**WiFi mobile development robot with head**

**Who needs it and why**
University labs and robotics developers want a ready-made machine that drives, sees and meets people, so that they can write the behaviour. Heavy computing stays on their own PC. They will open the robot often and add equipment of their own.

**Goals**
- Live video, and sound both ways, over 802.11g.
- A head with six powered axes. It turns at least 50° and nods 25° each way. Its two camera eyes move 20° sideways and 15° up and down, and its mouth opens.
- Eyes at least 700 mm above the floor, to face a seated person.
- Detects obstacles, glass included, ahead and at both front corners.
- One button stops wheels and head until a new command.

**Targets**
- At most 450 mm wide, 500 mm long and 1 m high.
- Mass 8 kg.
- Carries 10 kg of the customer's equipment, mounted low, and doesn't tip with it at 10° in any direction.
- At least 0.6 m/s; climbs a 1:12 ramp fully loaded.
- Turns round in an 800 mm corridor.
- 12 V system; two hours of mixed use per charge.
- Recharges within three hours from a 24 V, 5 A adaptor with a 5.5 x 2.1 mm plug, and can work meanwhile.
- Batteries change without taking the body apart.

**Environment**
- Indoors, dry, on smooth floors.

**Business**
- 100 a year.
- Middle-priced: cost matters, but after access and repair.
- Made by a small sheet-metal and machining shop. There is no money for product-specific tooling, and assembly is by hand.

# The design

The hard part of this brief is that three things want the same place. Ten kilograms of somebody else's equipment should sit low and central, a head should stand above 700 mm, and the whole must turn in a corridor. I start with the weight.

**Ten kilos under a head**

I plan on about 8.7 kg for the robot, so 18.7 kg or 183 N loaded. A 1:12 ramp asks for 183 × 0.083 = 15 N. Speeding up at 1 m/s² adds 19 N.

Four wheels would scrub in a turn on the spot, and would need springs to keep all four on the floor. Two driven wheels and a swivel castor always stand firmly. A central axle with a castor at each end would turn in a smaller circle, but it brings back the fourth contact. I put the axle near the front, with a 290 mm track, and the castor's swivel 240 mm behind it. The price is a tail that swings: the rear corner is 318 mm from the turning centre, so the robot needs 636 mm.

The payload belongs between axle and castor. Over the castor the support triangle has no width, so the tail may carry nothing heavy. At 132 mm behind the axle there are still 51 mm to each side, however the castor is turned. A single post for the head would stand exactly there. I therefore use an A-shaped mast that straddles the payload. Four M4 nuts, 70 by 61 mm apart, wait between its legs.

These nuts and those of the mast sit in the top flanges of two bulkheads, 2 mm Z sections that run from floor to deck. The load goes down their webs instead of bending the deck.

**Wheels that don't hang on the motors**

With 180 mm wheels, 80 rpm gives π × 0.18 × 80 / 60 = 0.75 m/s. The loaded ramp takes 15 × 0.09 / 2 = 0.68 N m per wheel, or 1.5 N m while speeding up. A 12 V gearmotor rated at 1.3 N m, with 3.9 N m peak, covers both.

The simple way is to clamp the wheel to the motor's 6 mm shaft. The tyre's middle is 31 mm from the gearhead's face, so half the loaded weight on one wheel, as over a door sill, gives 92 × 31 / 21.2 = 134 MPa in that shaft, and the gearhead's own bearings take the reaction. Instead, a turned 6061 hub runs as a live axle in two 6802 ball bearings, 17 mm apart, in a barrel on the motor bracket. The motor's shaft only turns it, through two set screws. An angle across the feet of both 3 mm brackets keeps the wheels upright.

**A body from flat sheet**

At 100 a year without tooling, a moulded shell is out. The body is 5052-H32 sheet, laser-cut and folded: 1.5 mm for skirts and side panels, 2 mm for floor and deck, 3 mm for handles and brackets. Every surface must therefore be a flat. Pressed-in nuts give threads in thin sheet, so panels come off with a hex key.

The flats also aim the sensors. The front skirt has a middle face and facets turned 26° and 54° to each side. Seven infrared rangers look out of them, and an eighth sits in the brow. They can miss glass, so three ultrasonic rangers join them in the skirt and one in the mast. The tyres leave little depth behind the outermost facets, so those two rangers stand on 8 mm posts instead of 13 mm ones, and their hoods pass square-cornered windows.

**Six axes in the head**

Head and eyes together are about 0.7 kg (0.8 kg with the neck's moving parts), with their centre some 90 mm above the nod axis. At 30° that is 0.7 × 9.81 × 0.09 × sin 30° = 0.31 N m. A metal-geared servo rated at 0.6 N m holds it. It sits in the head with its horn screwed to one cheek of a folded yoke, and the other cheek holds a small flanged ball bearing.

The same servo pans the neck. Reaching 300°/s in 0.1 s takes about 0.004 kg m² × 52 rad/s² = 0.2 N m. Torque isn't the trouble here; the head's weight and tilting moment on the servo's spline are. A turned spindle in a 6804 bearing carries them, in a milled housing under the mast's cap. The servo's horn stands 0.5 mm clear and turns the spindle by two brass dogs in a 5 mm slot. A rigid joint would load the servo with every error of alignment. The dogs cost about 0.4° of play.

For the eyes, a tilt servo each would make seven axes and could disagree. One servo tilts a common cradle through a 20 mm crank and a 40 mm link, a parallelogram that copies the angle one to one. The cradle's pivots lie 24 mm ahead of the eyes' pan axes, so the lenses look over the cheeks. The load is about 0.13 kg × 9.81 × 0.024 = 0.03 N m, against 0.15 rated. A micro servo above each eye pans it, with next to no load. The mouth servo turns the lower lip directly: about 0.04 × 9.81 × 0.045 = 0.02 N m, again against 0.15.

**Power, stopping and wires**

Two 12 V, 3.8 Ah packs hold 91 Wh, or 45 W for two hours. Camera, router and video server take 17 W of that. One pack would leave under 6 W for everything else. The packs lie at floor level behind the axle and come out downwards through a hatch with six screws. Each has its own 1.8 A charger, and a separate 15 V rail runs the robot from the adaptor meanwhile.

The stop button opens a relay that feeds wheels and servos. A second relay then closes each motor through a 10 ohm resistor. At full speed each takes 9.4 W and its motor's winding 2.3 W, so together they brake with 2 × 11.7 / 0.75 = 31 N, and the gearheads' losses add to that. I estimate that 32 N would lift the castor of an empty robot, so it may pitch forward. With its weight of 85 N it can't fall over before about 21°, where the tangent is 32 / 85; it pitches about the axle, not the floor, so the true angle is larger. Two acetal feet under the nose, 15 mm above the floor, catch it at about 8°. A 1:12 ramp rises 116 × 0.083 = 10 mm under them, so they clear it.

The head's harness climbs behind one mast leg, leaves through the mast's back and loops behind the neck, clear of the head's sweep. Clips hold the sensor leads off the tyres. Motors, servos, cameras, router, server, sensors, castor and wheels are bought.

**Putting it together**

Floor first: drive units, castor, nose feet, battery straps and boards, then the bulkheads with their electronics, the deck camera, front skirt and deck. Mast and head are built on the bench and set on top. Their leads are plugged in through the open back and sides before the rear skirt and side panels close the body. For service, the side panels come off again without disturbing the mast; the antenna is first turned down to let the right one pass.

**Against the brief**

- Size: met. 380 mm wide over screw heads, 442 mm long over the fuse holder, 873 mm high with the head tilted.
- Mass: missed. About 8.7 kg estimated against 8 kg; the folded sheet and the second pack are the price of access and running time.
- Eye height: met, 787 mm level and above 760 mm at full nod.
- Head and eyes: met. Pan ±60°, nod ±30°, eyes ±25° and ±20°, mouth 25°.
- Payload and tipping: to be tested. With the load's centre 60 mm above the deck I expect tipping at about 12°; a taller load lowers that.
- Speed: 0.75 m/s calculated at 12 V; to be tested loaded. On a low battery I expect a miss: at the 9.7 V cut-off it is 0.75 × 9.7 / 12 = 0.61 m/s before any load, so the gearheads' reduction must be lowered or the cut-off raised to suit.
- Ramp: met on torque, 0.68 N m against 1.3 rated.
- Corridor: met, 636 mm.
- Two hours' use: to be tested. Recharge: 3.8 / 1.8 = 2.1 h before losses, so also to be tested. The socket for the 24 V plug is fitted. Work while charging is limited to 15 V × 3 A = 45 W, too little for hard driving: the wheels at their rating and the network units take 40 + 17 = 57 W. Either the controller must hold the wheels back on the adaptor, or that supply must grow.
- Battery change: met, through the hatch.
- Stop button: met for the wheels on a level floor, where the loaded robot stops in about 18.7 × 0.75² / 31 = 0.34 m, though an empty robot may pitch forward on to its nose feet. Missed on the ramp, where the loaded robot rolls on, and for the head, which can sink to its stops. The deck camera keeps moving.
- Obstacle sensing, and video and sound over WiFi: fitted, to be tested. Glass at the front corners isn't shown: the outermost facets have only infrared, and need an ultrasonic ranger each unless the inner ones prove to reach round.
- Indoor use: met; nothing is sealed. No product tooling: met. 12 V system: met, two 12 V packs on one rail. Cost: not costed; parts and shop hours have to be priced before release.

The weak spots are mine. There is no holding brake: switched off on the ramp, the loaded robot rolls at up to 0.75 × 15 / 31, or about 0.4 m/s, so it must be chocked. An unpowered head sinks until stops catch it at about 34°. Nothing watches the tail as it swings. The deck camera's view to the rear is partly blocked by the mast, and by any equipment between its legs.

None of this is in the model below yet, and all five points hold up its release:

1. Fit spring-applied brakes to both gearmotors, each holding about 1 N m at the wheel: more than the ramp's 0.68 N m, but less than the 32 × 0.09 / 2 = 1.4 N m that would lift the empty robot's castor. They cost weight and current.
2. Raise the brake resistance until the empty robot's castor stays down in a full-speed stop, even with those brakes closing at once; stops get longer. The brakes must come first, because without them a higher resistance lets the loaded robot roll faster on the ramp.
3. Balance the head with a spring at the nod axis, 0.31 N m at 30°, and test that it stays put unpowered.
4. Put a contact strip round each rear corner to stop the wheels, and test how fast the robot may then turn. The corner can swing at 0.75 × 318 / 145 = 1.6 m/s, so the strip's give and a limit on turning have to be worked out together.
5. Ask the buyer: is 8.7 kg plus these parts acceptable? Leaving out one pack saves only 0.62 kg, which doesn't reach 8 kg.

design.py (build123d, millimetres) builds the pieces and their assembly, and ends with product, the parts list, where each made piece names the folder of its shop programs. Its other words: bodies: what moves as one, the first standing still; joins: how the copies of a body hold; joints: a tree, each at 0 in the pose drawn; loops: pins that close a linkage; rolls: how it runs on the floor; cables: drawn only; order: each copy with the way it comes from, and how far; show: about six seconds of the product at work; along: threaded on before the wire is fixed; carries: the load of its use; yearly: how many are made in a year; spec: the ratings, loads, sizes and flows of such a product; drives: what moves each axis; tools: tool points with their payload. Part 1 of 4:

FILE: design.py
import math
from typing import NamedTuple

from build123d import *


# ---------------------------------------------------------------- sizes
# x runs to the robot's left, y to its rear, z up; the origin lies on the floor under the axle.

# Stock and holes
SKIN, PLATE, THICK, PCB = 1.5, 2, 3, 1.6  # sheet thicknesses
BEND_RADIUS = {SKIN: 1.5, PLATE: 2, THICK: 4}
SEAM, CHAMFER = 0.3, 0.4  # gap where two panels meet, and the lead-in on machined edges
FLANGE, FLANGE_SCREW = 18, 11  # width of a fixing flange, and its screw line
CLEAR_M2, CLEAR_M25, CLEAR_M3, CLEAR_M4 = 2.2, 2.7, 3.6, 4.8  # M3 and M4 in the ISO 273 coarse series, for holes across bends
SEAT_M3, SEAT_M4 = 4.2, 5.4  # holes for self-clinching nuts and standoffs
NUT_BOSS = 1.5  # height of an M3 clinch nut's body
WASHER = (4.3, 9, 0.8)  # ISO 7089 M4

# Base
HEM_Z = 53
EDGE_Z = HEM_Z + SKIN + BEND_RADIUS[SKIN]  # the walls end where the hems' bends begin
FLOOR_Z = HEM_Z + SKIN
FLOOR_TOP = FLOOR_Z + PLATE
FLOOR_INSET = 3.5  # clears the hems' bends
FRONT_Y, FRONT_HALF = -135, 102
CHEEK_CORNER, SIDE_CORNER, HIP_CORNER = (153, -110), (189, -60), (180, 160)  # the skirt's corners in plan
REAR_Y, REAR_TOP = 293, 198
DECK_Z, DECK_SLOPE, DECK_KNEE, DECK_HALF = 235, 18, 62, 106
DECK_WAIST_Y, DECK_TAIL = 210, (102, 258)
SIDE_CORNER_Z = 144
FRONT_HEM_HALF, FRONT_TABS, FRONT_SLOT = 70, (40, 72), 3
SIDE_HEM, QUARTER_HEM_HALF, REAR_HEM_HALF, REAR_TAB_HALF = (-95, 100), 40, 100, 70
REAR_LOUVRE, REAR_LOUVRE_Z, LAP_SCREWS_Z = 100, 85, (73, 125)
LOUVRE_WIDTH, LOUVRE_PITCH = 4, 14
LOUVRES = [(115 + 31 * k, 251 + 6.5 * k, -29.5 + LOUVRE_PITCH * k) for k in range(4)]  # from, to, and place up the shoulder
VENT_AT, VENT_LENGTH, VENT_ANGLE = (130, 27), 14, 40
HANDLE_ROOT, HANDLE_RISE, HANDLE_LEAN = 58, 17, 40
HANDLE_LEGS, HANDLE_LEG, HANDLE_STRUT = (158, 272), 16, 5
HANDLE_BLADE = [(HANDLE_LEGS[1] + HANDLE_LEG, 9, 3), (302, 15, 2), (298, 22, 3), (182, 22, 15), (HANDLE_LEGS[0], 11, 8)]
HANDLE_SLOT, HANDLE_CORNER = 9, 8
HANDLE_CLEAR = 25
HANDLE_FOOT, HANDLE_SCREW = 27, 19
DECK_FIN_AT, DECK_FIN_TOE = (30.5, 228), 8  # on the tail, where they keep loads off the castor
DECK_FIN = [(23, 0), (22, 18, 30), (-3, 45, 5), (-23, 22, 30), (-23, 0)]  # the outline from the side
DECK_FIN_FOOT, DECK_FIN_SCREW, DECK_FIN_HOLES = 23, 16, (-14, 6)
PAYLOAD_BOLT_X = 35  # four M4 nuts under the deck, in the bay between the mast's legs

# Running gear
WHEEL_D, TYRE_WIDTH, TRACK = 180, 24, 290
AXLE_Z = WHEEL_D / 2
WHEEL_WEB, WHEEL_BOLTS, WHEEL_PILOT = 5, 24, 12
MOTOR_X, MOTOR_D, MOTOR_LENGTH, MOTOR_OFFSET, MOTOR_BOLTS = 114, 37, 80, 7, 31
MOTOR_BOSS, SHAFT_D, SHAFT_FLAT, SHAFT_LENGTH, FLAT_LENGTH = 12, 6, 2.5, 26, 16  # 37 mm gearmotor face
# The hub is a live axle in two ball bearings, and the motor's shaft only turns it; places along it count from the gearhead's face
WHEEL_BEARING, WHEEL_RACE, WHEEL_BEARINGS_AT = (15, 24, 5), 17.9, (6, 23)  # 6802 with its inner ring
HUB_JOURNAL, BARREL_SEAT = WHEEL_BEARING[0] + 0.01, WHEEL_BEARING[1] + 0.01  # k5 and H7 bearing seats
BARREL_D, BARREL_BORE, BARREL_FLANGE, BARREL_RECESS, BARREL_ACCESS = 30, 21, (48, 5), (33.4, 2), 4.5
BARREL_END = WHEEL_BEARINGS_AT[1] + WHEEL_BEARING[2]
HUB_END, HUB_SHOULDER, HUB_FLANGE_D, HUB_FLANGE, HUB_SPIGOT = 3.5, (17.5, 1), 32, 7, 3
HUB_FACE = BARREL_END + HUB_SHOULDER[1] + HUB_FLANGE
HUB_SET_SCREWS, HUB_SPIGOT_D, SET_SCREW = (14, 20), WHEEL_PILOT - 0.06, 5
WHEEL_CLIP, PAN_CLIP = (14.3, 1, 2.2, 3.6), (19, 1.2, 2.6, 4)  # DIN 471 for 15 and 20: groove, thickness, width and lug
CLIP_PLAY = 0.1  # a circlip's groove is so much wider than the clip
BRACKET_HALF, BRACKET_FOOT, BRACKET_TOP = 32, 38, 122
STIFFENER_HALF, STIFFENER_Y, STIFFENER_HEIGHT = 109, (-36, -19), 20
WHEEL_SLOT = (31, 176)
CASTER_Y, CASTER_TRAIL, CASTER_D, CASTER_HEIGHT, CASTER_BOLTS, CASTER_WELL = 240, 20, 50, 72, (40, 28), 70
BRIDGE_HALF, BRIDGE_WIDTH, BRIDGE_FOOT = 40, 50, 20
NOSE_FOOT, NOSE_FOOT_AT, NOSE_FOOT_GAP, NOSE_FOOT_WEB = (20, 9), (92, -106), 15, 3  # they catch the nose if a stop lifts the castor, and clear a 1:12 ramp

# Inside the base
BATTERY, BATTERY_AT = (115, 46, 45), (62, 132.5)  # ten sub-C cells
STRAP_WIDTH, STRAP_FOOT, STRAP_STOP = 60, 14, (16, 14)
HATCH, HATCH_OPENING, HATCH_BOLTS, HATCH_RELIEF = (256, 82), (244, 50), (112, 33), 7  # the packs come out through the floor
PAD, PAD_FITTED, PAD_SIDE, PAD_PITCH, END_PAD = 3, 2, 36, 70, (13, 10)
BULKHEAD_Y, BULKHEAD_HALF, BULKHEAD_TOP_HALF, BULKHEAD_KNEE, BULKHEAD_FLANGE = (90, 175), 125, 84, 150, 21
LOW_WINDOW, LOW_WINDOW_AT, HIGH_WINDOW, HIGH_WINDOW_AT = (44, 40), (90, 128), (24, 40), (68, 188)
WINDOW_CORNER = 6
SHELF_HALF, SHELF_FRONT, SHELF_DROP = 38, -24, 25
ROUTER, ROUTER_Z, SERVER, SERVER_Z, BOX_HOLE_INSET = (100, 60, 24), 194, (90, 60, 24), 185, 8
SPEAKER, SPEAKER_BOLTS, SPEAKER_AT = 40, 32, (92, 232)
RESISTOR, RESISTOR_LENGTH, RESISTOR_FOOT, RESISTOR_HOLES = (27, 13.8, 14), 49, (7.6, 2), (18.3, 19.8)  # 25 W aluminium case RH-25
BRAKE_OHMS, CHOPPER_OHMS = 10, 6.8  # 9.4 W each and 17 to 31 N together at top speed, where 32 N would lift the castor; 40 W, where the motors give back 30
BRAKE_RESISTOR_AT, CHOPPER_RESISTOR_AT = (94, 52), (0, 2)  # on the bare floor plate, which is their heat sink
PANEL_Z, ROCKER_X, FUSE_X, JACK_X = 160, -70, -25, 100
ROCKER_BODY, FUSE_BODY = (30, 22, 29), (15, 40)  # a 20 A rocker with its tabs, and the thread and length of a 6.3 x 32 holder
BOARDS = {"controller": (150, 64), "driver": (130, 46), "power": (130, 100), "charger": (108, 56), "media": (90, 52), "head": (90, 48)}
BOARD_CORNER, BOARD_HOLE_INSET, STANDOFF, SOCKET_HEIGHT = 2, 4, 8, 6
TALL_SOCKETS = {"battery 1": 16, "battery 2": 16, "fuse": 15, "switch": 15, "wheels": 11, "supply": 11}  # XT60, Mega-Fit and XT30
PLUG_PEG = (3, 6.2, -3.2)  # the holes for a Mega-Fit socket's pegs, and their place
FRONT_SENSORS = ("ranger 7", "ranger 6", "sonar 3", "ranger 5", "sonar 1", "ranger 1", "ranger 2", "sonar 2", "ranger 3", "ranger 4")
SOCKETS = {  # the middle of each keyed socket; on the head board, its mouth at the edge
    "controller": {**{name: (13 * k - 58.5, -26) for k, name in enumerate(FRONT_SENSORS)}, "sonar 4": (-69, 8), "dome 2": (-69, -8), "dome 1": (69, -8), "router": (69, 8),
                   "power": (-52, 26), "encoder 2": (-32, 26), "driver": (-8, 26), "media": (14, 26), "encoder 1": (32, 26)},
    "driver": {"supply": (-17, 16), "motor 1": (21.5, 8), "motor 2": (-21.5, 8), "brake 1": (11.8, 6), "brake 2": (-11.8, 6), "chopper": (-16, -18), "control": (0, -18)},
    "power": {"battery 1": (-52.5, 40), "battery 2": (-38, 40), "fuse": (-22, 40), "switch": (-4, 40), "wheels": (54, 35), "charge": (-43.5, 3), "stop": (-59, -10),
              "router": (59, 19), "server": (59, 8), "camera": (59, -3), "control": (-42, -45), "head": (-2, -46), "pan servo": (36, -45)},
    "charger": {"adaptor": (-48, 11), "thermistor 1": (-49, -3), "thermistor 2": (-49, -13), "power": (-30, -21)},
    "media": {"display": (0, 20), "mute": (-27, 20), "microphone": (27, 20), "button": (40, 7), "speaker": (40, -7), "control": (0, -20), "audio": (27, -20)},
    "head": {"harness": (0, 24), "tilt servo": (29, 24), "mouth servo": (17, 24), "crank servo": (-17, 24), "video": (-29, 24),
             "eye servo 1": (45, -10), "eye 1": (45, 0.5), "ranger": (45, 10), "eye servo 2": (-45, -10), "eye 2": (-45, 0.5)},
}

# Sensors and deck fittings
RANGER_PITCH, RANGER_WINDOW = 37, (30, 8)  # Sharp GP2 fixing
RANGER_CASE, RANGER_HOOD, RANGER_DEPTH, RANGER_EAR = (29.5, 13, 6.3), (29.5, 8.4, 11.5), 13.5, 1.5  # Sharp GP2 case, with its ears at the back
RANGER_BLOCK, RANGER_LENSES, RANGER_LENS_D = 7.5, [(-10.25, 7.5, -10.25), (5.8, 16.3, 9.45)], 6  # Sharp GP2 lens blocks: middle, length and the lens's place
RANGER_POST = 13  # the square hood stays behind the round-ended window, and the lenses stand 1 clear of the panel
SIDE_RANGER_POST, SIDE_RANGER_WINDOW = 8, (RANGER_HOOD[0] + 1, RANGER_HOOD[1] + 1, 0.5)  # the tyres leave the outer pair no such depth, so their hoods pass square windows
RANGER_X, RANGER_Z, MID_RANGER_Z, SIDE_RANGER_AT = 83, 83, 76, (3, 103)  # the outer pair stands 3 aft to clear the tyres
SONAR_PITCH, SONAR_D, SONAR_DEPTH, SONAR_SCREWS, SONAR_Z = 22, 16, 11.5, (21, 5.5), 143
DOME_D, DOME_AT, DOME_STUDS, DOME_FLANGE = 18, (70, 2), (13.5, -20), 1
BUTTON_AT, BUTTON_D, BUTTON_THREAD = (78.5, 33), 20, 16
DISPLAY_Y, DISPLAY_OPENING, DISPLAY_GLASS = -73, (72, 55), (48, 45)
DISPLAY_BOARD, DISPLAY_STUDS, DISPLAY_DEPTH = (82, 74), (74, 66), 8
TOGGLE_AT, MIC_AT, TIE_MOUNTS_AT = (-58.5, -109), (79, -86), ((-48, -73), (-63, -57))
LEAD_CLIP = (10, 5.5, 3)  # base, reach and bore of the clips that keep the sensors' leads off the tyres
FACET_CLIPS_AT = ((22, 127), (-10, 145), (12, 121))  # along and up: two on the outer facet, one on the inner
DOME_CLIP_AT, WALL_CLIPS_Y, WALL_CLIP_Z, BULKHEAD_CLIP_AT = (22, -29), (22, 74, 126), 136, (110, 160)
ANTENNA_Y, ANTENNA_Z, ANTENNA_STANDOFF, ANTENNA_LENGTH = 268, 168, 11, 161

# Deck camera
CAMERA_Y, CAMERA_FOOT_Z, CAMERA_RING_Z, CAMERA_TILT_Z = 16, 168, 212, 273
CAMERA_RING_D, CAMERA_HEAD_WIDTH, CAMERA_LENS_D, CAMERA_LENS_UP, CAMERA_FACE = 86, 49, 23, 9, 32
CAMERA_TAIL, CAMERA_SOCKETS, CAMERA_BOLTS = (72, 70), (32, 52, 20), [(-22, -14), (22, -14), (0, 44)]
CAMERA_DISH_D, CAMERA_SEAM_Z, CAMERA_SEAM = 30, -22, 0.6  # the dish round the lens, and the seam between the bowl and the cheeks' covers
CAMERA_OPENING, CAMERA_OPENING_Y = 92, (-28.5, 88)

# Mast, from the foot of its face
MAST_Y, MAST_HEIGHT = 70, 416
MAST_OUTLINE = [(87.5, 3, 3), (87, 36), (80, 83), (72.5, 165), (49.5, 411, 4)]
MAST_OPENING = [(31.5, 248, 2), (38, 165), (44, 98), (48.5, 44), (68, 3, 3)]
MAST_SONAR_Z, MAST_SCREWS_Z, CAP_SCREW_X, CAP_SCREW_Z = 356.5, (74, 272), 25, 404
RAIL_FOOT_X, RAIL_TOP_X, RAIL_FLANGE_TOP, RAIL_SCREW = 86, 48.5, 392, 9
MAST_DEPTH, CAP_DEPTH, BACK_SCREWS_Z, BACK_BOTTOM = 112, 72, (265, 380), 250
MAST_BOLT_X, RAIL_HEEL_X = 64, 54
SHOE_HALF, SHOE_FOOT, SHOE_ARCH, SHOE_HEIGHT, SHOE_SCREW_Z = 41.5, 24, 6, 32, 20
CAP_TABS, CAP_SIDE_TAB, CAP_REAR_HALF = (11, 41), (10, 64), 30
DECK_GROMMET_AT, BACK_GROMMET_Z = (-67, 132.5), 378  # the cables leave the mast at its back, clear of the head
NECK_LOOP = 100  # how far the harness bows out behind the neck
CLIP_BASE, CLIP_REACH, CLIP_BORE, MAST_CLIPS_Z, SPINE_CLIP_AT = 16, 11.5, 12, (140, 270), (-3, 99)
LARGE_GROMMET, SMALL_GROMMET = (21, 25), (12, 15)  # bore and panel hole; a 7-way XH plug passes the large one

# Servos: a standard and a micro case, from the lugs' face on the shaft's side
SERVO, SERVO_SHAFT, SERVO_HOLES, SERVO_LUG, SERVO_TOP = (40, 20, 36.5), 10, (48, 10), 2.5, 7.5
HORN_FACE, HORN_D, HORN_THICK, HORN_BOLTS = 14.5, 20, 3.5, 14
MICRO, MICRO_SHAFT, MICRO_HOLES, MICRO_LUG, MICRO_TOP = (23, 12, 22.5), 6, 28, 2, 4.5
MICRO_HORN_FACE, MICRO_HORN_D, MICRO_HORN_THICK, MICRO_HORN_BOLTS = 10, 18, 2.5, 12
SERVO_LUG_HOLE, EYELET, EYELET_FLANGE = 4.3, (3.4, 4.2), (6.5, 0.4)  # a brass eyelet in each lug takes the screw's pull
SERVO_WINDOW = (SERVO[0] + 0.6, SERVO[1] + 0.6, 2.6)

# Neck and head, from the point where the pan and tilt axes cross
NECK_Y, NECK_Z = 96, 687
PAN_BEARING, PAN_RACE = (20, 32, 7), 23.8  # 6804 with its inner ring
IDLER_BEARING, IDLER_RACE, IDLER_FLANGE = (4, 9, 4), 5.6, (10.3, 1)  # F684
HOUSING_X, HOUSING_WIDTH, HOUSING_BOLTS = (-22, 40), 39, (32, 30)
HOUSING_RELIEF, HOUSING_BORE, HOUSING_POCKET, HOUSING_CORNER = (28.5, 3.5), 22, 8, 3
HOUSING_TAPPED, HOUSING_DRILLED, POST_TAPPED, POST_DRILLED = 7.5, 9.5, 7, 9
SPINDLE_FLANGE_D, SPINDLE_SPIGOT_D, SPINDLE_TAIL, CAP_HOLE = 23, 6, 3, 29
# The pan horn stands clear of the spindle, and turns it by two dogs, screwed to its own threads, that slide in a slot across the spindle's nose
HORN_GAP, SPINDLE_NOSE, DOG_SLOT, DOG_LEAD_IN = 0.5, (18, 6.5), 5, 0.6
DOG_D, DOG_LENGTH, DOG_BORE = DOG_SLOT - 0.05, 5, 2.6
PAN_JOURNAL, PAN_BORE, IDLER_SEAT = PAN_BEARING[0] + 0.01, PAN_BEARING[1] - 0.01, IDLER_BEARING[1] - 0.01  # k5, M7 and N7 bearing seats
IDLER_LEAD_IN = 9.5
YOKE_Z, YOKE_HALF, YOKE_FRONT, YOKE_KNEE, YOKE_SHIELD_TOP = -33, 14, -24, (-24, -12), -17
YOKE_PEEP, YOKE_PERFORATION, YOKE_PERFORATIONS = (4.5, -26), 2.5, [(-15, -25.5), (-9, -22.5), (9, -22.5), (15, -25.5), (0, -20.5)]
SPINE_HALF, SPINE_FRONT, SPINE_BACK, SPINE_BOTTOM = 17, -22, 44, -15
SPINE_HEEL, SPINE_TOE = (24, 32, -18), (-32, -3, 5)  # they meet the yoke at about 34 degrees of tilt either way
SPINE_THROAT, SPINE_TOP_TAB, SPINE_BACK_TABS = (22, 95, 138), (-12, 40), ((38, 54), (88, 140))
SPINE_KEEPERS = {-1: (-15, -10.5, 30), 1: (74, 79, 21)}  # from, to and length of the strip across the front
MOUTH_Z, CRANK_Z, EYE_Z, EYE_X = 23, 68, 100, 71.5
CRANK, CRANK_ANGLE, PIVOT_D = 20, 20, 4
PIVOT_Y, PIVOT_LUG = -24, 7  # the eyes tilt about a line just ahead of their lenses, and so look over the cheeks
PIVOT_SHOULDER, FLOATING_SHOULDER, IDLER_SHOULDER = 2, 3, 5  # of each pair of pivots one locates and one floats
LINK_X, LINK_WIDTH, LINK_DEPTH = 20.6, 9, 8
LINK_ACCESS = 7  # the link's upper screw and its driver pass through the cradle's far ear
LINK_RELIEF = (18, 3)  # where its foot passes the servo's case
LIP_FRONT, LIP_HALF, LIP_SIDE, LIP_ROOF = -46, 31, 43.5, 29
UPPER_LIP, UPPER_LIP_SIDE, LOWER_LIP, LOWER_LIP_SIDE = (36, 55), (34.5, 46), (11, 30.5), (14.5, 31.5)
LIP_SCREW, LIP_POST_D = (23.5, 41.5), 7
BROW_PLAN = [(48, -44), (87, -32), (103.5, -11)]
BROW_TOP, BROW_LOW, BROW_HORN, BROW_CORNER, BROW_STEP_X, BROW_RANGER_Z = 151.5, 119, 169, 166.5, 65, 137.5
NOSE_ROOT, NOSE_HALF, NOSE_Z, NOSE_TIP = 40, 20, (106, 88.5), (11, -35, 77)
EYE_CORNER_X, MASK_BACK, MASK_SPLIT = 98, 40, 94.5
CHEEK_TIP, CHEEK_KNEE_X, CHEEK_INNER_Y = (60, 32), 80, -45
CHEEK_INNER, CHEEK_KNEE_Z, CHEEK_LOW = (47, 67, 89), (41, 90), 50
CHEEK_HOLES, CHEEK_HOLE_D = [(96, 78), (96, 58), (86, 57)], 10
FIN = [(-8, 72, 4), (-8, 150, 20), (26, 188, 5), (44, 150, 30), (42, 82, 10), (18, 60, 6)]  # the outline from the side
FIN_SCREWS_Y, FIN_SCREWS_Z = (6, 30), (109, 83)
CREST_Y, CREST = -31, [(79, 166.5), (41, 174)]
CREST_SCREW_AT = (75.5, 163.5)
CREST_SHELF_HALF, CREST_GROMMET_AT = 99, (66, 28)
CRADLE_HALF, CRADLE_Y, CRADLE_TOP, CRADLE_LOW = 92, (-12.5, 12), 24.5, 15.5
EYELID, EYELID_AT, EYELID_SCREWS = (48, 6.5), (68, 18.25), 42  # its outer end stops short, to swing clear of the mask
CRADLE_EAR_X, FLOATING_EAR_X = (SPINE_HALF + NUT_BOSS + (shoulder + SKIN) / 2 for shoulder in (PIVOT_SHOULDER, FLOATING_SHOULDER))
EYE_HALF, EYE_FACE, EYE_LOW, EYE_SLOT = 24, -12, -15, (14.5, -3, 9, 3)
LENS_THREAD, EYE_RING_D, EYE_RING, EYE_RING_BORE, EYE_RING_RECESS, LOCK_RING_D = 12, 25, 6, 12.2, (18, 1.5), 16.5  # M12 x 0.5 board lens
EYE_FLUTES, EYE_FLUTE_D, EYE_FLUTE_DEPTH = 10, 8, 0.7  # the grip round the ring

# ---------------------------------------------------------------- planes and places

X, Y, Z = Vector(1, 0, 0), Vector(0, 1, 0), Vector(0, 0, 1)
LOW, HIGH = (Align.CENTER, Align.CENTER, Align.MIN), (Align.CENTER, Align.CENTER, Align.MAX)


def level(z):
    return Plane.XY.offset(z)


def across(y):
    return Plane((0, y, 0), z_dir=Y)


def lengthwise(x):
    return Plane((x, 0, 0), z_dir=X)


def facet(a, b):
    """An upright face from plan corner a to b, looking outward; its origin is their middle."""
    a, b = Vector(*a), Vector(*b)
    return Plane((a + b) / 2, x_dir=b - a, z_dir=(b - a).cross(Z))


def through(a, b, c):
    """The face through three corners that looks up; its x runs fore and aft."""
    normal = (b - a).cross(c - a)
    normal *= math.copysign(1, normal.Z)
    return Plane(a, x_dir=normal.cross(X), z_dir=normal)


def meet(p, q, r):
    """The corner of three planes."""
    a, b, c = p.z_dir, q.z_dir, r.z_dir
    return (b.cross(c) * a.dot(p.origin) + c.cross(a) * b.dot(q.origin) + a.cross(b) * c.dot(r.origin)) / a.dot(b.cross(c))


def above(x, y, plane):
    return meet(lengthwise(x), across(y), plane)


def spot(point, out, along=None):
    return Location(Plane(point, x_dir=along, z_dir=out))


def flipped(p):
    return (-tuple(p)[0], *tuple(p)[1:])


def other_side(points):
    return [flipped(p) for p in points]


def symmetric(points):
    return [*points, *other_side(points)[::-1]]


def opposite(place):
    plane = Plane(place)
    return spot(flipped(plane.origin), flipped(plane.z_dir), -Vector(flipped(plane.x_dir)))


def paired(places):
    return [*places, *map(opposite, places)]


def grid(width, height):
    return [Pos(i * width / 2, j * height / 2) for i in (-1, 1) for j in (-1, 1)]


def circle_of(diameter, angles):
    return [Rot(0, 0, a) * Pos(diameter / 2, 0) for a in angles]


def within(frames, places):
    return [f * p for f in (frames if isinstance(frames, list) else [frames]) for p in places]


def behind(depth):
    return Pos(0, 0, -depth) * Rot(180, 0, 0)


SLOPE = Plane((0, DECK_KNEE, DECK_Z)).rotated((DECK_SLOPE, 0, 0))
UNDER_SLOPE, UNDER_FLAT = SLOPE.offset(-PLATE), level(DECK_Z - PLATE)
SHOULDER = through(above(*CHEEK_CORNER, SLOPE), Vector(*SIDE_CORNER, SIDE_CORNER_Z), Vector(DECK_HALF, DECK_KNEE, DECK_Z))
HAUNCH = through(above(*HIP_CORNER, SHOULDER), meet(SHOULDER, level(DECK_Z), across(DECK_WAIST_Y)), Vector(*DECK_TAIL, DECK_Z))
REAR_CORNER = meet(HAUNCH, across(REAR_Y), level(REAR_TOP))
TAIL = Plane(REAR_CORNER, x_dir=X, z_dir=(0, DECK_Z - REAR_TOP, REAR_Y - DECK_TAIL[1]))
FRONT = facet((-FRONT_HALF, FRONT_Y), (FRONT_HALF, FRONT_Y))
INNER_FACET, OUTER_FACET = facet((FRONT_HALF, FRONT_Y), CHEEK_CORNER), facet(CHEEK_CORNER, SIDE_CORNER)
SIDE, QUARTER = facet(SIDE_CORNER, HIP_CORNER), facet(HIP_CORNER, (REAR_CORNER.X, REAR_Y))
REAR = facet((REAR_CORNER.X, REAR_Y), (-REAR_CORNER.X, REAR_Y))
EDGE = level(EDGE_Z)
RAIL = Plane((RAIL_FOOT_X, 0, 0), x_dir=Y, z_dir=(MAST_HEIGHT, 0, RAIL_FOOT_X - RAIL_TOP_X))
MAST_REAR = Plane((0, MAST_DEPTH, 0), x_dir=-X, z_dir=(0, MAST_HEIGHT, MAST_DEPTH - CAP_DEPTH))
BROW_FACET, TEMPLE = facet(*BROW_PLAN[:2]), facet(*BROW_PLAN[1:])
MASK_Y, MASK_X, TEMPLE_Y = BROW_PLAN[0][1], *BROW_PLAN[2]

MAST, NECK = Pos(0, MAST_Y, DECK_Z), Pos(0, NECK_Y, NECK_Z)
CRADLE = NECK * Pos(0, 0, EYE_Z)
EYES = [Pos(EYE_X, 0, 0), Pos(-EYE_X, 0, 0)]
DRIVES = [Rot(0, 0, turn) * spot((MOTOR_X, 0, AXLE_Z), X, Z) for turn in (0, 180)]
WHEEL = Pos(0, 0, TRACK / 2 - MOTOR_X)
WHEEL_BEARINGS = within(DRIVES, [Pos(0, 0, z) for z in WHEEL_BEARINGS_AT])
BAY = Pos(0, sum(BULKHEAD_Y) / 2, DECK_Z)
SHOES = [BAY * Rot(0, 0, turn) for turn in (0, 180)]
CASTER, CAMERA = Pos(0, CASTER_Y, 0), Pos(0, CAMERA_Y, CAMERA_FOOT_Z)
NOSE_FEET = paired([Pos(*NOSE_FOOT_AT, FLOOR_Z)])
DECK_FINS = paired([Pos(*DECK_FIN_AT, DECK_Z) * Rot(0, 0, -DECK_FIN_TOE)])
CAMERA_HEAD = Pos(0, CAMERA_Y, CAMERA_TILT_Z)
BATTERIES = [Pos(side * BATTERY_AT[0], BATTERY_AT[1], FLOOR_TOP) for side in (1, -1)]
HATCH_PLACE = Pos(0, BATTERY_AT[1], FLOOR_Z)
PACKS = within(BATTERIES, [Pos(0, 0, PAD_FITTED - PLATE)])
HATCH_PADS = within(PACKS, paired([Pos(PAD_PITCH / 2, 0, -PAD_FITTED)]))
STRAP_PADS = within(PACKS, [Pos(0, 0, BATTERY[2] + PAD_FITTED - PAD), *(spot((0, side * (BATTERY[1] / 2 + PAD_FITTED), BATTERY[2] / 2), -Y * side, X) for side in (1, -1))])
END_PADS = within(PACKS, paired([spot((BATTERY[0] / 2 + PAD_FITTED, 0, BATTERY[2] - END_PAD[1] / 2), -X, Y)]))
ROUTER_PLACE = spot((0, BULKHEAD_Y[0] + PLATE, ROUTER_Z), Y, X)
SERVER_PLACE = spot((0, BULKHEAD_Y[1] - PLATE, SERVER_Z), -Y, X)
LOW_WINDOWS, HIGH_WINDOWS = ([paired([spot((x, y + way * PLATE / 2, z), Y, X)]) for y, way in zip(BULKHEAD_Y, (1, -1))] for x, z in (LOW_WINDOW_AT, HIGH_WINDOW_AT))
SPEAKER_PLACE = Pos(*SPEAKER_AT, FLOOR_TOP)
BRAKE_RESISTORS = [Pos(side * BRAKE_RESISTOR_AT[0], BRAKE_RESISTOR_AT[1], FLOOR_TOP) for side in (1, -1)]
CHOPPER_RESISTOR = Pos(*CHOPPER_RESISTOR_AT, FLOOR_TOP)
BOARD_PLACES = {
    "controller": Pos(0, -76, FLOOR_Z + STANDOFF),
    "driver": Pos(0, 46, FLOOR_Z + STANDOFF),
    "power": spot((0, BULKHEAD_Y[1] - PLATE + STANDOFF, 116), Y, -X),
    "charger": spot((0, BULKHEAD_Y[1] - PLATE + STANDOFF, 196), Y, -X),
    "media": spot((0, BULKHEAD_Y[0] + PLATE - STANDOFF, 110), -Y, X),
    "head": NECK * Pos(0, 12, BROW_TOP + STANDOFF),
}


def on_deck(x, y):
    return spot(above(x, y, SLOPE), SLOPE.z_dir, X) if y < DECK_KNEE else Pos(x, y, DECK_Z)


SKIRT_RANGERS = [FRONT.location * Pos(0, MID_RANGER_Z), *paired([  # the outer pair's plugs face away from the tyres, the others' to the middle
    face.location * Pos(x, z) * Rot(0, 0, turn)
    for face, x, z, turn in ((FRONT, RANGER_X, RANGER_Z, 90), (INNER_FACET, 0, RANGER_Z, 90), (OUTER_FACET, *SIDE_RANGER_AT, -90))])]
SIDE_RANGERS = SKIRT_RANGERS[3::3]
FRONT_RANGERS = [*SKIRT_RANGERS[:3], *SKIRT_RANGERS[4:6]]
BROW_RANGER = spot((0, MASK_Y, BROW_RANGER_Z), -Y, -X)
RANGERS = [p * Pos(0, 0, -SKIN - (SIDE_RANGER_POST if p in SIDE_RANGERS else RANGER_POST) - RANGER_EAR) for p in [*SKIRT_RANGERS, NECK * BROW_RANGER]]
SKIRT_SONARS = [FRONT.location * Pos(0, SONAR_Z), *paired([INNER_FACET.location * Pos(0, SONAR_Z)])]
MAST_SONAR = spot((0, 0, MAST_SONAR_Z), -Y, X)
DOMES = paired([SHOULDER.location * Pos(*DOME_AT)])
BUTTONS = paired([on_deck(*BUTTON_AT)])
DISPLAY, TOGGLE, MIC = on_deck(0, DISPLAY_Y), on_deck(*TOGGLE_AT), on_deck(*MIC_AT)
TIE_MOUNTS = [on_deck(*at) for at in TIE_MOUNTS_AT]
ROCKER, FUSE, JACK = (spot((x, REAR_Y, PANEL_Z), Y, -X) for x in (ROCKER_X, FUSE_X, JACK_X))
ANTENNA = opposite(spot(meet(QUARTER, across(ANTENNA_Y), level(ANTENNA_Z)), QUARTER.z_dir, QUARTER.x_dir))
CLIPS = [*(MAST * opposite(spot(meet(RAIL.offset(-SKIN), across(DECK_GROMMET_AT[1] - MAST_Y), level(z)), -RAIL.z_dir, Y)) for z in MAST_CLIPS_Z),
         NECK * spot((SPINE_CLIP_AT[0], SPINE_BACK, SPINE_CLIP_AT[1]), Y, X)]
FACET_CLIPS = [face.location * Pos(*at) * behind(SKIN) * Rot(0, 0, turn)
               for face, at, turn in zip((OUTER_FACET, OUTER_FACET, INNER_FACET), FACET_CLIPS_AT, (180, 90, 90))]
PANEL_CLIPS = [DOMES[0] * Pos(*DOME_CLIP_AT) * behind(SKIN) * Rot(0, 0, -90),
               *(spot(meet(SIDE.offset(-SKIN), across(y), level(WALL_CLIP_Z)), -SIDE.z_dir, Z) for y in WALL_CLIPS_Y)]
BULKHEAD_CLIP = spot((BULKHEAD_CLIP_AT[0], BULKHEAD_Y[1] - PLATE, BULKHEAD_CLIP_AT[1]), -Y, Z)
LEAD_CLIPS = [(place, host) for host, places in (("Front skirt-1", paired(FACET_CLIPS)), ("Left side panel-1", PANEL_CLIPS), ("Right side panel-1", map(opposite, PANEL_CLIPS)),
                                                 ("Rear bulkhead-1", paired([BULKHEAD_CLIP]))) for place in places]
BACK_GROMMET = spot(meet(MAST_REAR.offset(SKIN), lengthwise(0), level(BACK_GROMMET_Z)), MAST_REAR.z_dir, X)
CREST_GROMMETS = paired([Pos(*CREST_GROMMET_AT, BROW_TOP + SKIN)])

SPINE_INSIDE = SPINE_HALF - SKIN
HORN_X = SPINE_INSIDE + HORN_FACE
CAP_UNDER = DECK_Z + MAST_HEIGHT - SKIN - NECK_Z
HOUSING_HEIGHT = PAN_BEARING[2] + SPINDLE_TAIL + SPINDLE_NOSE[1] + HORN_GAP + HORN_FACE
PAN_SERVO = Pos(0, 0, CAP_UNDER - HOUSING_HEIGHT)
PAN_SEAT = Pos(0, 0, CAP_UNDER - PAN_BEARING[2])
TILT_SERVO = spot((-SPINE_INSIDE, 0, 0), -X, Y)
MOUTH_SERVO, CRANK_SERVO = (spot((SPINE_INSIDE, 0, z), X, Y) for z in (MOUTH_Z, CRANK_Z))
CRANK_TURN = Rot(0, 0, CRANK_ANGLE)
CRANK_PLACE = CRANK_SERVO * CRANK_TURN * Pos(0, 0, HORN_FACE)
CRANK_PIN = Vector(0, CRANK * math.cos(math.radians(CRANK_ANGLE)), CRANK * math.sin(math.radians(CRANK_ANGLE)))
CRADLE_PIN, LINK_RUN = CRANK_PIN + Y * PIVOT_Y, Vector(0, PIVOT_Y, EYE_Z - CRANK_Z)
EYELIDS = paired([spot((EYELID_AT[0], CRADLE_Y[0], EYELID_AT[1]), -Y, X)])
EYE_SERVOS = [spot((side * EYE_X, 0, CRADLE_TOP), -Z, -side * X) for side in (1, -1)]
EYE_TOP = CRADLE_TOP - MICRO_HORN_FACE
IDLER = spot((SPINE_HALF + NUT_BOSS + (IDLER_SHOULDER + IDLER_BEARING[2]) / 2, 0, 0), -X)  # the flange bears on the yoke's outside, and the screw's head keeps it there
IDLER_X = IDLER.position.X - IDLER_FLANGE[1] - PLATE
SPINDLE_HEIGHT, LINK_CENTRES, LIP_HUB = YOKE_Z - CAP_UNDER + PAN_BEARING[2], LINK_RUN.length, LIP_SIDE - SKIN - HORN_X
LIP_POST = LIP_SIDE - (FLOATING_SHOULDER + SKIN) / 2 - SPINE_HALF  # leaves the arm its end play

# Screw places: the middle of the face that the head bears on, z outward


def hem_spot(face, along):
    return spot(face.from_local_coords((along, HEM_Z, -FLANGE_SCREW)), -Z)


def inboard(face, deck):
    """The way from a panel's top edge in under the deck."""
    return (deck.z_dir * face.z_dir.dot(deck.z_dir) - face.z_dir).normalized()


def deck_spot(face, deck, cut):
    return spot(meet(face, deck, cut) + inboard(face, deck) * FLANGE_SCREW + deck.z_dir * PLATE, deck.z_dir)


def lap_spots(face, way):
    return [spot(meet(SIDE.offset(-SKIN), face, level(z)) + SIDE.x_dir * way * FLANGE_SCREW + SIDE.z_dir * SKIN, SIDE.z_dir) for z in LAP_SCREWS_Z]


def rail_spot(plane, z):
    return spot(meet(plane, RAIL.offset(-RAIL_SCREW), level(z)), plane.z_dir)


FRONT_HEM_SCREWS = paired([hem_spot(FRONT, 50)])
SIDE_HEM_SCREWS = [hem_spot(SIDE, along) for along in (-80, 10, 90)]
REAR_HEM_SCREWS = paired([hem_spot(REAR, -70), hem_spot(QUARTER, 0)])
FRONT_LAP_SCREWS, REAR_LAP_SCREWS = lap_spots(OUTER_FACET, 1), lap_spots(QUARTER, -1)
DECK_FRONT_SCREWS = paired([deck_spot(FRONT, UNDER_SLOPE, lengthwise(59))])
DECK_SIDE_SCREWS = [deck_spot(SHOULDER, UNDER_SLOPE, across(-86)), *(deck_spot(SHOULDER, UNDER_FLAT, across(y)) for y in (92, 130)),
                    deck_spot(HAUNCH, UNDER_FLAT, across(234))]
DECK_REAR_SCREWS = paired([deck_spot(TAIL, UNDER_FLAT, lengthwise(50))])
HANDLE_SCREWS = within(SHOULDER.location, [Pos(a + HANDLE_LEG / 2, HANDLE_ROOT - HANDLE_SCREW) for a in HANDLE_LEGS])
BRACKET_SCREWS = within(Pos(MOTOR_X - 21, 0, FLOOR_TOP + THICK), grid(18, 2 * BRACKET_HALF - 14))
STIFFENER_SCREWS = within([p for p in BRACKET_SCREWS if p.position.Y < 0], [Pos(0, 0, PLATE)])
DECK_FIN_SCREWS = [Pos(-DECK_FIN_SCREW + THICK / 2, y, THICK) for y in DECK_FIN_HOLES]
MOTOR_SCREWS = within(Pos(MOTOR_OFFSET, 0, THICK), circle_of(MOTOR_BOLTS, (60, 120, 240, 300)))
LOW_MOTOR_SCREWS, HIGH_MOTOR_SCREWS = MOTOR_SCREWS[1:3], MOTOR_SCREWS[::3]
BRACKET_NUTS = [opposite(p) for p in HIGH_MOTOR_SCREWS]
BARREL_SCREWS = within(Pos(0, 0, BARREL_FLANGE[1]), [*HIGH_MOTOR_SCREWS, *BRACKET_NUTS])  # the upper two go on into the motor
WHEEL_BOLT_HOLES = circle_of(WHEEL_BOLTS, (45, 135, 225, 315))
WHEEL_SCREWS = within(Pos(0, 0, HUB_FACE + WHEEL_WEB), WHEEL_BOLT_HOLES)
SET_SCREWS = [spot((SHAFT_FLAT + SET_SCREW, 0, z), X) for z in HUB_SET_SCREWS]
BRIDGE_SCREWS = within(Pos(0, 0, FLOOR_TOP + PLATE), grid(2 * BRIDGE_HALF + BRIDGE_FOOT + 2, BRIDGE_WIDTH - 18))
CASTER_SCREWS = within(Pos(0, 0, CASTER_HEIGHT) * behind(PLATE), grid(*CASTER_BOLTS))
NOSE_FOOT_SCREWS = within(NOSE_FEET, [behind(NOSE_FOOT_WEB)])
STRAP_HALF = BATTERY[1] / 2 + PAD_FITTED + SKIN
STRAP_SCREWS = within(behind(PLATE), grid(STRAP_WIDTH - 20, 2 * STRAP_HALF + STRAP_FOOT + 1))
HATCH_SCREWS = [Pos(i * HATCH_BOLTS[0], j * HATCH_BOLTS[1]) * behind(SKIN) for i in (-1, 0, 1) for j in (-1, 1)]
BULKHEAD_FOOT_SCREWS = [paired([Pos(x, y - way * FLANGE_SCREW, FLOOR_TOP + PLATE) for x in (68, 110)]) for y, way in zip(BULKHEAD_Y, (1, -1))]
MAST_BOLTS, PAYLOAD_BOLTS = ([paired([Pos(x, y + way * (FLANGE_SCREW + 1), z)]) for y, way in zip(BULKHEAD_Y, (1, -1))]
                             for x, z in ((MAST_BOLT_X, DECK_Z + PLATE), (PAYLOAD_BOLT_X, DECK_Z)))
SHOE_SCREWS = [MAST * spot(meet(RAIL, across(left.position.Y - MAST_Y), level(SHOE_SCREW_Z)), RAIL.z_dir) for left, _ in MAST_BOLTS]
SHELF_SCREWS = paired([spot((20, BULKHEAD_Y[0] - PLATE, CAMERA_FOOT_Z - 16), -Y)])
CAMERA_SCREWS = [Pos(*at) * behind(PLATE) for at in CAMERA_BOLTS]
SPEAKER_SCREWS = within(Pos(0, 0, PLATE), grid(SPEAKER_BOLTS, SPEAKER_BOLTS))
RESISTOR_FEET = [Pos(side * RESISTOR_HOLES[0] / 2, side * RESISTOR_HOLES[1] / 2, RESISTOR_FOOT[1]) for side in (1, -1)]
RESISTOR_SCREWS = within([*BRAKE_RESISTORS, CHOPPER_RESISTOR], RESISTOR_FEET)
RANGER_SCREWS = [Pos(side * RANGER_PITCH / 2, 0) for side in (1, -1)]
SONAR_POSTS = [Pos(side * SONAR_SCREWS[0], SONAR_SCREWS[1]) for side in (1, -1)]
SONAR_CANS = [Pos(side * SONAR_PITCH / 2, 0) for side in (1, -1)]
DOME_FIXINGS = [Pos(0, up) for up in DOME_STUDS]
FACE_CAP_SCREWS = paired([spot((CAP_SCREW_X, 0, CAP_SCREW_Z), -Y)])
FACE_RAIL_SCREWS = [rail_spot(Plane.XZ, z) for z in MAST_SCREWS_Z]
BACK_RAIL_SCREWS = [rail_spot(MAST_REAR, z) * Pos(0, 0, SKIN) for z in BACK_SCREWS_Z]
BACK_CAP_SCREWS = paired([spot(meet(MAST_REAR.offset(SKIN), lengthwise(18), level(CAP_SCREW_Z)), MAST_REAR.z_dir)])
RAIL_CAP_SCREWS = [spot(meet(RAIL, across(y), level(CAP_SCREW_Z)), RAIL.z_dir) for y in (CAP_SIDE_TAB[0] + 10, CAP_SIDE_TAB[1] - 10)]
HOUSING_SCREWS = within(Pos(0, 0, CAP_UNDER + SKIN), grid(*HOUSING_BOLTS))
SERVO_MIDDLE, MICRO_MIDDLE = Pos(SERVO[0] / 2 - SERVO_SHAFT, 0), Pos(MICRO[0] / 2 - MICRO_SHAFT, 0)
SERVO_LUGS = within(SERVO_MIDDLE, grid(*SERVO_HOLES))
MICRO_LUGS = within(MICRO_MIDDLE, [Pos(side * MICRO_HOLES / 2, 0) for side in (1, -1)])
HORN_HOLES, MICRO_HORN_HOLES = circle_of(HORN_BOLTS, (0, 180, 90, 270)), circle_of(MICRO_HORN_BOLTS, (0, 180))
PAN_TURN = Rot(0, 0, 45)
DOGS = within(NECK * PAN_SERVO * PAN_TURN * Pos(0, 0, HORN_FACE), HORN_HOLES[:2])
YOKE_SCREWS = within(Pos(0, 0, YOKE_Z + PLATE) * PAN_TURN, HORN_HOLES)
TILT_SCREWS = within(TILT_SERVO * Pos(0, 0, HORN_FACE + PLATE), HORN_HOLES)
LIP_CLAMP = MOUTH_SERVO * Pos(0, 0, LIP_SIDE - SPINE_INSIDE)
LIP_HUB_SCREWS = within(LIP_CLAMP, HORN_HOLES[:2])
SPINE_BACK_SCREWS = [spot((0, SPINE_BACK, z), Y) for z in (46, 117, 133)]
SPINE_TOP_SCREWS = [Pos(SPINE_HALF + FLANGE_SCREW, y, BROW_TOP + SKIN) for y in (SPINE_TOP_TAB[0] + 8, SPINE_TOP_TAB[1] - 6)]
UPPER_LIP_SCREWS = paired([spot((LIP_SCREW[0], SPINE_FRONT, LIP_SCREW[1]), Y)])
MASK_SCREWS = paired([Pos(x, y, BROW_TOP + SKIN) for x, y in ((25, -21), (MASK_X - FLANGE_SCREW, 24))])
CREST_SCREWS = paired([spot((CREST_SCREW_AT[0], CREST_Y, CREST_SCREW_AT[1]), -Y, X)])
FIN_SCREWS = [[spot((MASK_X + PLATE, y, z), X) for y in FIN_SCREWS_Y] for z in FIN_SCREWS_Z]
CRADLE_SCREWS = paired([Pos(8, 0, CRADLE_TOP)])
EYELID_HOLES = [Pos(side * EYELID_SCREWS / 2, 0, SKIN) for side in (1, -1)]
EYE_SCREWS = within(Pos(0, 0, EYE_TOP) * behind(SKIN), MICRO_HORN_HOLES)


def box_screws(size):
    return within(behind(PLATE), grid(size[0] - 2 * BOX_HOLE_INSET, size[1] - 2 * BOX_HOLE_INSET))


def board_holes(name):
    return grid(*(side - 2 * BOARD_HOLE_INSET for side in BOARDS[name]))


def standoff_seats(name):
    return within(BOARD_PLACES[name] * Pos(0, 0, -STANDOFF), board_holes(name))


# ---------------------------------------------------------------- sheet-metal features


def rounded_polygon(points):
    """A sketch outline; a third number rounds that corner."""
    twice_area = sum(p[0] * q[1] - q[0] * p[1] for p, q in zip(points, [*points[1:], points[0]]))
    with BuildSketch() as sketch:
        Polygon(*[tuple(p[:2]) for p in (points if twice_area > 0 else points[::-1])], align=None)
        for x, y, *radius in points:
            if radius and radius[0]:
                fillet(sketch.vertices().sort_by_distance((x, y, 0))[0], radius[0])
    return sketch.sketch


def at_x(x, points):
    return [(x, *p) for p in points]


def at_y(y, points):
    return [(p[0], y, *p[1:]) for p in points]


def at_z(z, points):
    return [(*p[:2], z, *p[2:]) for p in points]


def on_face(face, points):
    """Corners on an upright face, given by x and z as seen from the front."""
    return [(*meet(face, lengthwise(p[0]), level(p[1])), *p[2:]) for p in points]


def flange(a, b, way, width=FLANGE, radius=3):
    """A rectangular flange on the edge from a to b."""
    a, b = Vector(a), Vector(b)
    return [a, b, (*(b + way * width), radius), (*(a + way * width), radius)]

class Wall:
    """One flat of a folded piece: its corners run anticlockwise about its normal, and the metal lies behind it."""

    def __init__(self, corners):
        self.points = [Vector(tuple(c)[:3]) for c in corners]
        self.radii = [(*c, 0)[3] for c in corners]
        self.folds = []

    def sides(self):
        return list(zip(self.points, [*self.points[1:], self.points[0]]))

    def normal(self):
        return sum((a.cross(b) for a, b in self.sides()), Vector()).normalized()

    def turn_over(self):
        self.points.reverse()
        self.radii.reverse()

    def shared_side(self, other):
        """Where a side of this wall lies on one of the other: both sides, and the two ends."""
        for mine in self.sides():
            start, way = mine[0], (mine[1] - mine[0]).normalized()
            for theirs in other.sides():
                if all((p - start).cross(way).length < 1e-3 for p in theirs):
                    low, high = sorted((p - start).dot(way) for p in theirs)
                    low, high = max(low, 0), min(high, (mine[1] - start).length)
                    if high - low > 1:
                        return mine, theirs, (start + way * low, start + way * high)

    def blank(self, thick):
        """The wall's face, set back from its bends, with a round-ended relief where a bend ends inside an edge."""
        plane = Plane(self.points[0], z_dir=self.normal())
        outline = rounded_polygon([(*tuple(plane.to_local_coords(p))[:2], r) for p, r in zip(self.points, self.radii)])
        with BuildSketch(plane) as sketch:
            add(outline)
            for side, ends, setback in self.folds:
                start, way, length = side[0], (side[1] - side[0]).normalized(), (side[1] - side[0]).length
                span = sorted((p - start).dot(way) for p in ends)
                stops = [(p - start).dot(way) for s, e, _ in self.folds if s == side and e is not ends for p in e]
                limits = [max([0, *(s for s in stops if s < span[0])]), min([length, *(s for s in stops if s > span[1])])]
                edge = plane.location.inverse() * Plane(start, x_dir=way, z_dir=plane.z_dir).location
                for k, sign in enumerate((-1, 1)):
                    if abs(limits[k] - span[k]) > 5 * thick:
                        with Locations(edge * Pos(span[k] + sign * thick / 2, setback / 2)):
                            SlotOverall(setback + 3 * thick, thick, rotation=90, mode=Mode.SUBTRACT)
                    else:
                        span[k] = limits[k] + sign * 3 * setback * (limits[k] in (0, length))
                with Locations(edge * Pos(sum(span) / 2, (setback - 0.01) / 2)):
                    Rectangle(span[1] - span[0], setback + 0.01, mode=Mode.SUBTRACT)
        return sketch.sketch


def fold(thick, metal, *outlines):
    """Sheet from the outlines of its flats, with a bend wherever two share an edge. metal: where it lies from the first."""
    radius, walls = BEND_RADIUS[thick], [Wall(o) for o in outlines]
    if walls[0].normal().dot(metal) > 0:
        walls[0].turn_over()
    bends, reached = [], [walls[0]]
    for k, wall in enumerate(reached):
        for other in (w for w in walls if w not in reached[:k + 1]):
            if not (shared := wall.shared_side(other)):
                continue
            way = (shared[0][1] - shared[0][0]).normalized()
            if other not in reached:
                reached.append(other)
                if way.dot(shared[1][1] - shared[1][0]) > 0:
                    other.turn_over()
            mine, theirs, ends = wall.shared_side(other)
            angle = math.atan2(other.normal().dot(way.cross(wall.normal())), other.normal().dot(wall.normal()))
            setback = (radius + thick * (angle > 0)) * math.tan(abs(angle) / 2)
            wall.folds.append((mine, ends, setback))
            other.folds.append((theirs, ends, setback))
            bends.append((wall, other, ends, angle, setback))
    blanks = {wall: wall.blank(thick) for wall in walls}
    for wall, blank in blanks.items():
        extrude(blank, amount=thick, dir=-wall.normal())
    for wall, other, (start, end), angle, setback in bends:
        way, normal, spans = (end - start).normalized(), wall.normal(), []
        for flat, sign in ((wall, 1), (other, -1)):
            tangent = start + flat.normal().cross(way) * sign * setback
            runs = [sorted((Vector(v) - start).dot(way) for v in e.vertices()) for e in blanks[flat].edges()
                    if all((e @ t - tangent).cross(way).length < 1e-3 for t in (0, 0.5, 1))]
            spans.append(next(r for r in runs if r[0] < (end - start).length / 2 < r[1]))
        low, high = max(s[0] for s in spans), min(s[1] for s in spans)
        tangent = start + normal.cross(way) * setback
        with BuildSketch(Plane(tangent, x_dir=way, z_dir=way.cross(normal))) as section:
            with Locations(((low + high) / 2, -thick / 2)):
                Rectangle(high - low, thick)
        centre = tangent + normal * (-radius - thick if angle > 0 else radius)
        revolve(section.sketch, Axis(centre, way if angle > 0 else -way), math.degrees(abs(angle)))


def holes(places, diameter, reach=6):
    with Locations(*places):
        Hole(diameter / 2, reach)


def windows(places, length, width, radius=None, reach=4):
    """Openings with round corners, or with round ends if no radius is given."""
    with BuildSketch(*[Plane(p) for p in places]) as sketch:
        if radius:
            RectangleRounded(length, width, radius)
        else:
            SlotOverall(length, width)
    extrude(sketch.sketch, amount=reach, both=True, mode=Mode.SUBTRACT)


def ranger_cutouts(places, window=RANGER_WINDOW):
    windows(places, *window)
    holes(within(places, RANGER_SCREWS), 3.2, 3)


def turned(points):
    """A solid of revolution about z from its half section (radius, z)."""
    revolve(Plane.XZ * rounded_polygon(points), Axis.Z)


def seen_from(frame, places):
    return within(frame.inverse(), places)


# ---------------------------------------------------------------- base


def hem(face, start, end):
    """The step in a wall's lower edge, and the flange that turns in from it under the floor."""
    step = [face.from_local_coords((along, z, 0)) for along, z in ((start, EDGE_Z), (start, HEM_Z), (end, HEM_Z), (end, EDGE_Z))]
    return step, flange(step[1], step[2], -face.z_dir)


def deck_flange(face, deck, start, end):
    return flange(meet(face, deck, start), meet(face, deck, end), inboard(face, deck))


def lap(face, way, top):
    """The tongue of a skirt that the side panel is screwed to."""
    inside = SIDE.offset(-SKIN)
    return flange(meet(face, inside, level(FLOOR_TOP + 1)), meet(face, inside, level(top)), SIDE.x_dir * way)


def make_floor_plate():
    rim = [face.offset(-FLOOR_INSET) for face in (FRONT, INNER_FACET, OUTER_FACET, SIDE, QUARTER, REAR)]
    top = Pos(0, 0, FLOOR_TOP)
    with BuildPart() as part:
        with BuildSketch(level(FLOOR_Z)):
            add(rounded_polygon(symmetric([(*tuple(meet(a, b, EDGE))[:2], 5) for a, b in zip(rim, rim[1:])])))
            with GridLocations(TRACK, 0, 2, 1):
                RectangleRounded(*WHEEL_SLOT, 10, mode=Mode.SUBTRACT)
            with Locations((0, CASTER_Y)):
                Circle(CASTER_WELL / 2, mode=Mode.SUBTRACT)
            with Locations((0, BATTERY_AT[1])):
                RectangleRounded(*HATCH_OPENING, 3, mode=Mode.SUBTRACT)
        extrude(amount=PLATE)
        holes([*FRONT_HEM_SCREWS, *paired(SIDE_HEM_SCREWS), *REAR_HEM_SCREWS, *within(SPEAKER_PLACE, SPEAKER_SCREWS), *RESISTOR_SCREWS,
               *within(HATCH_PLACE, HATCH_SCREWS), *standoff_seats("controller"), *standoff_seats("driver")], SEAT_M3)
        holes([*paired(BRACKET_SCREWS), *within(CASTER, BRIDGE_SCREWS), *NOSE_FOOT_SCREWS, *BULKHEAD_FOOT_SCREWS[0], *BULKHEAD_FOOT_SCREWS[1]], SEAT_M4)
        holes(within(BATTERIES, STRAP_SCREWS), CLEAR_M3)
        holes(within(Pos(*SPEAKER_AT) * top, [Pos(), *circle_of(20, range(0, 360, 60))]), 6)  # sound outlet
    return part.part


def make_battery_hatch():
    with BuildPart() as part:
        with BuildSketch():
            RectangleRounded(*HATCH, 6)
        extrude(amount=-SKIN)
        holes(HATCH_SCREWS, CLEAR_M3)
        holes(seen_from(HATCH_PLACE, within(BATTERIES, STRAP_SCREWS)), HATCH_RELIEF)  # round the heads of the straps' screws
    return part.part


def make_front_skirt():
    under_deck, under_shoulder, inside = UNDER_SLOPE.offset(-SEAM), SHOULDER.offset(-SKIN - SEAM), SIDE.offset(-SKIN)
    step, front_hem = hem(FRONT, -FRONT_HEM_HALF, FRONT_HEM_HALF)
    slot = meet(FRONT, UNDER_SLOPE, lengthwise(FRONT_TABS[0]))
    front = [*symmetric([*(meet(FRONT, INNER_FACET, cut) for cut in (EDGE, UNDER_SLOPE)), slot, slot - Z * FRONT_SLOT]), *step]
    inner = [meet(INNER_FACET, *cuts) for cuts in ((FRONT, EDGE), (OUTER_FACET, EDGE), (OUTER_FACET, under_deck), (FRONT, under_deck))]
    outer = [meet(OUTER_FACET, *cuts) for cuts in ((INNER_FACET, EDGE), (inside, EDGE), (inside, under_shoulder), (INNER_FACET, under_shoulder))]
    half = [inner, outer, lap(OUTER_FACET, 1, SIDE_CORNER_Z - 6), deck_flange(FRONT, UNDER_SLOPE, *map(lengthwise, FRONT_TABS))]
    with BuildPart() as part:
        fold(SKIN, Y, front, front_hem, *half, *map(other_side, half))
        ranger_cutouts(FRONT_RANGERS)
        ranger_cutouts(SIDE_RANGERS, SIDE_RANGER_WINDOW)
        windows(SKIRT_SONARS, SONAR_PITCH + SONAR_D + 0.6, SONAR_D + 0.6)
        holes(within(SKIRT_SONARS, SONAR_POSTS), CLEAR_M2, 3)
        holes(FRONT_HEM_SCREWS, CLEAR_M3)
        holes([*DECK_FRONT_SCREWS, *paired(FRONT_LAP_SCREWS)], SEAT_M3)
    return part.part


def make_rear_skirt():
    under_haunch, inside = HAUNCH.offset(-SKIN - SEAM), SIDE.offset(-SKIN)
    (rear_step, rear_hem), (quarter_step, quarter_hem) = hem(REAR, REAR_HEM_HALF, -REAR_HEM_HALF), hem(QUARTER, -QUARTER_HEM_HALF, QUARTER_HEM_HALF)
    rear = [*symmetric([meet(REAR, QUARTER, EDGE), meet(REAR, QUARTER, under_haunch), meet(REAR, TAIL, under_haunch)]), *rear_step]
    tail = symmetric([meet(TAIL, under_haunch, cut) for cut in (REAR, UNDER_FLAT)])
    quarter = [*(meet(QUARTER, *cuts) for cuts in ((REAR, EDGE), (REAR, under_haunch), (inside, under_haunch), (inside, EDGE))), *quarter_step]
    half = [quarter, quarter_hem, lap(QUARTER, -1, quarter[2].Z - 6)]
    with BuildPart() as part:
        fold(SKIN, -Y, rear, tail, rear_hem,
             deck_flange(TAIL, UNDER_FLAT, lengthwise(-REAR_TAB_HALF), lengthwise(REAR_TAB_HALF)), *half, *map(other_side, half))
        windows([ROCKER], ROCKER_BODY[0] + 0.2, ROCKER_BODY[1] + 0.2, 0.3)
        holes([FUSE], FUSE_BODY[0] + 0.2)
        holes([JACK], 8.2)
        holes([ANTENNA], 6.5)  # RP-SMA bulkhead socket
        windows([REAR.location * Pos(0, REAR_LOUVRE_Z + LOUVRE_PITCH * k) for k in range(4)], REAR_LOUVRE, LOUVRE_WIDTH)
        holes(REAR_HEM_SCREWS, CLEAR_M3)
        holes([*DECK_REAR_SCREWS, *paired(REAR_LAP_SCREWS)], SEAT_M3)
    return part.part
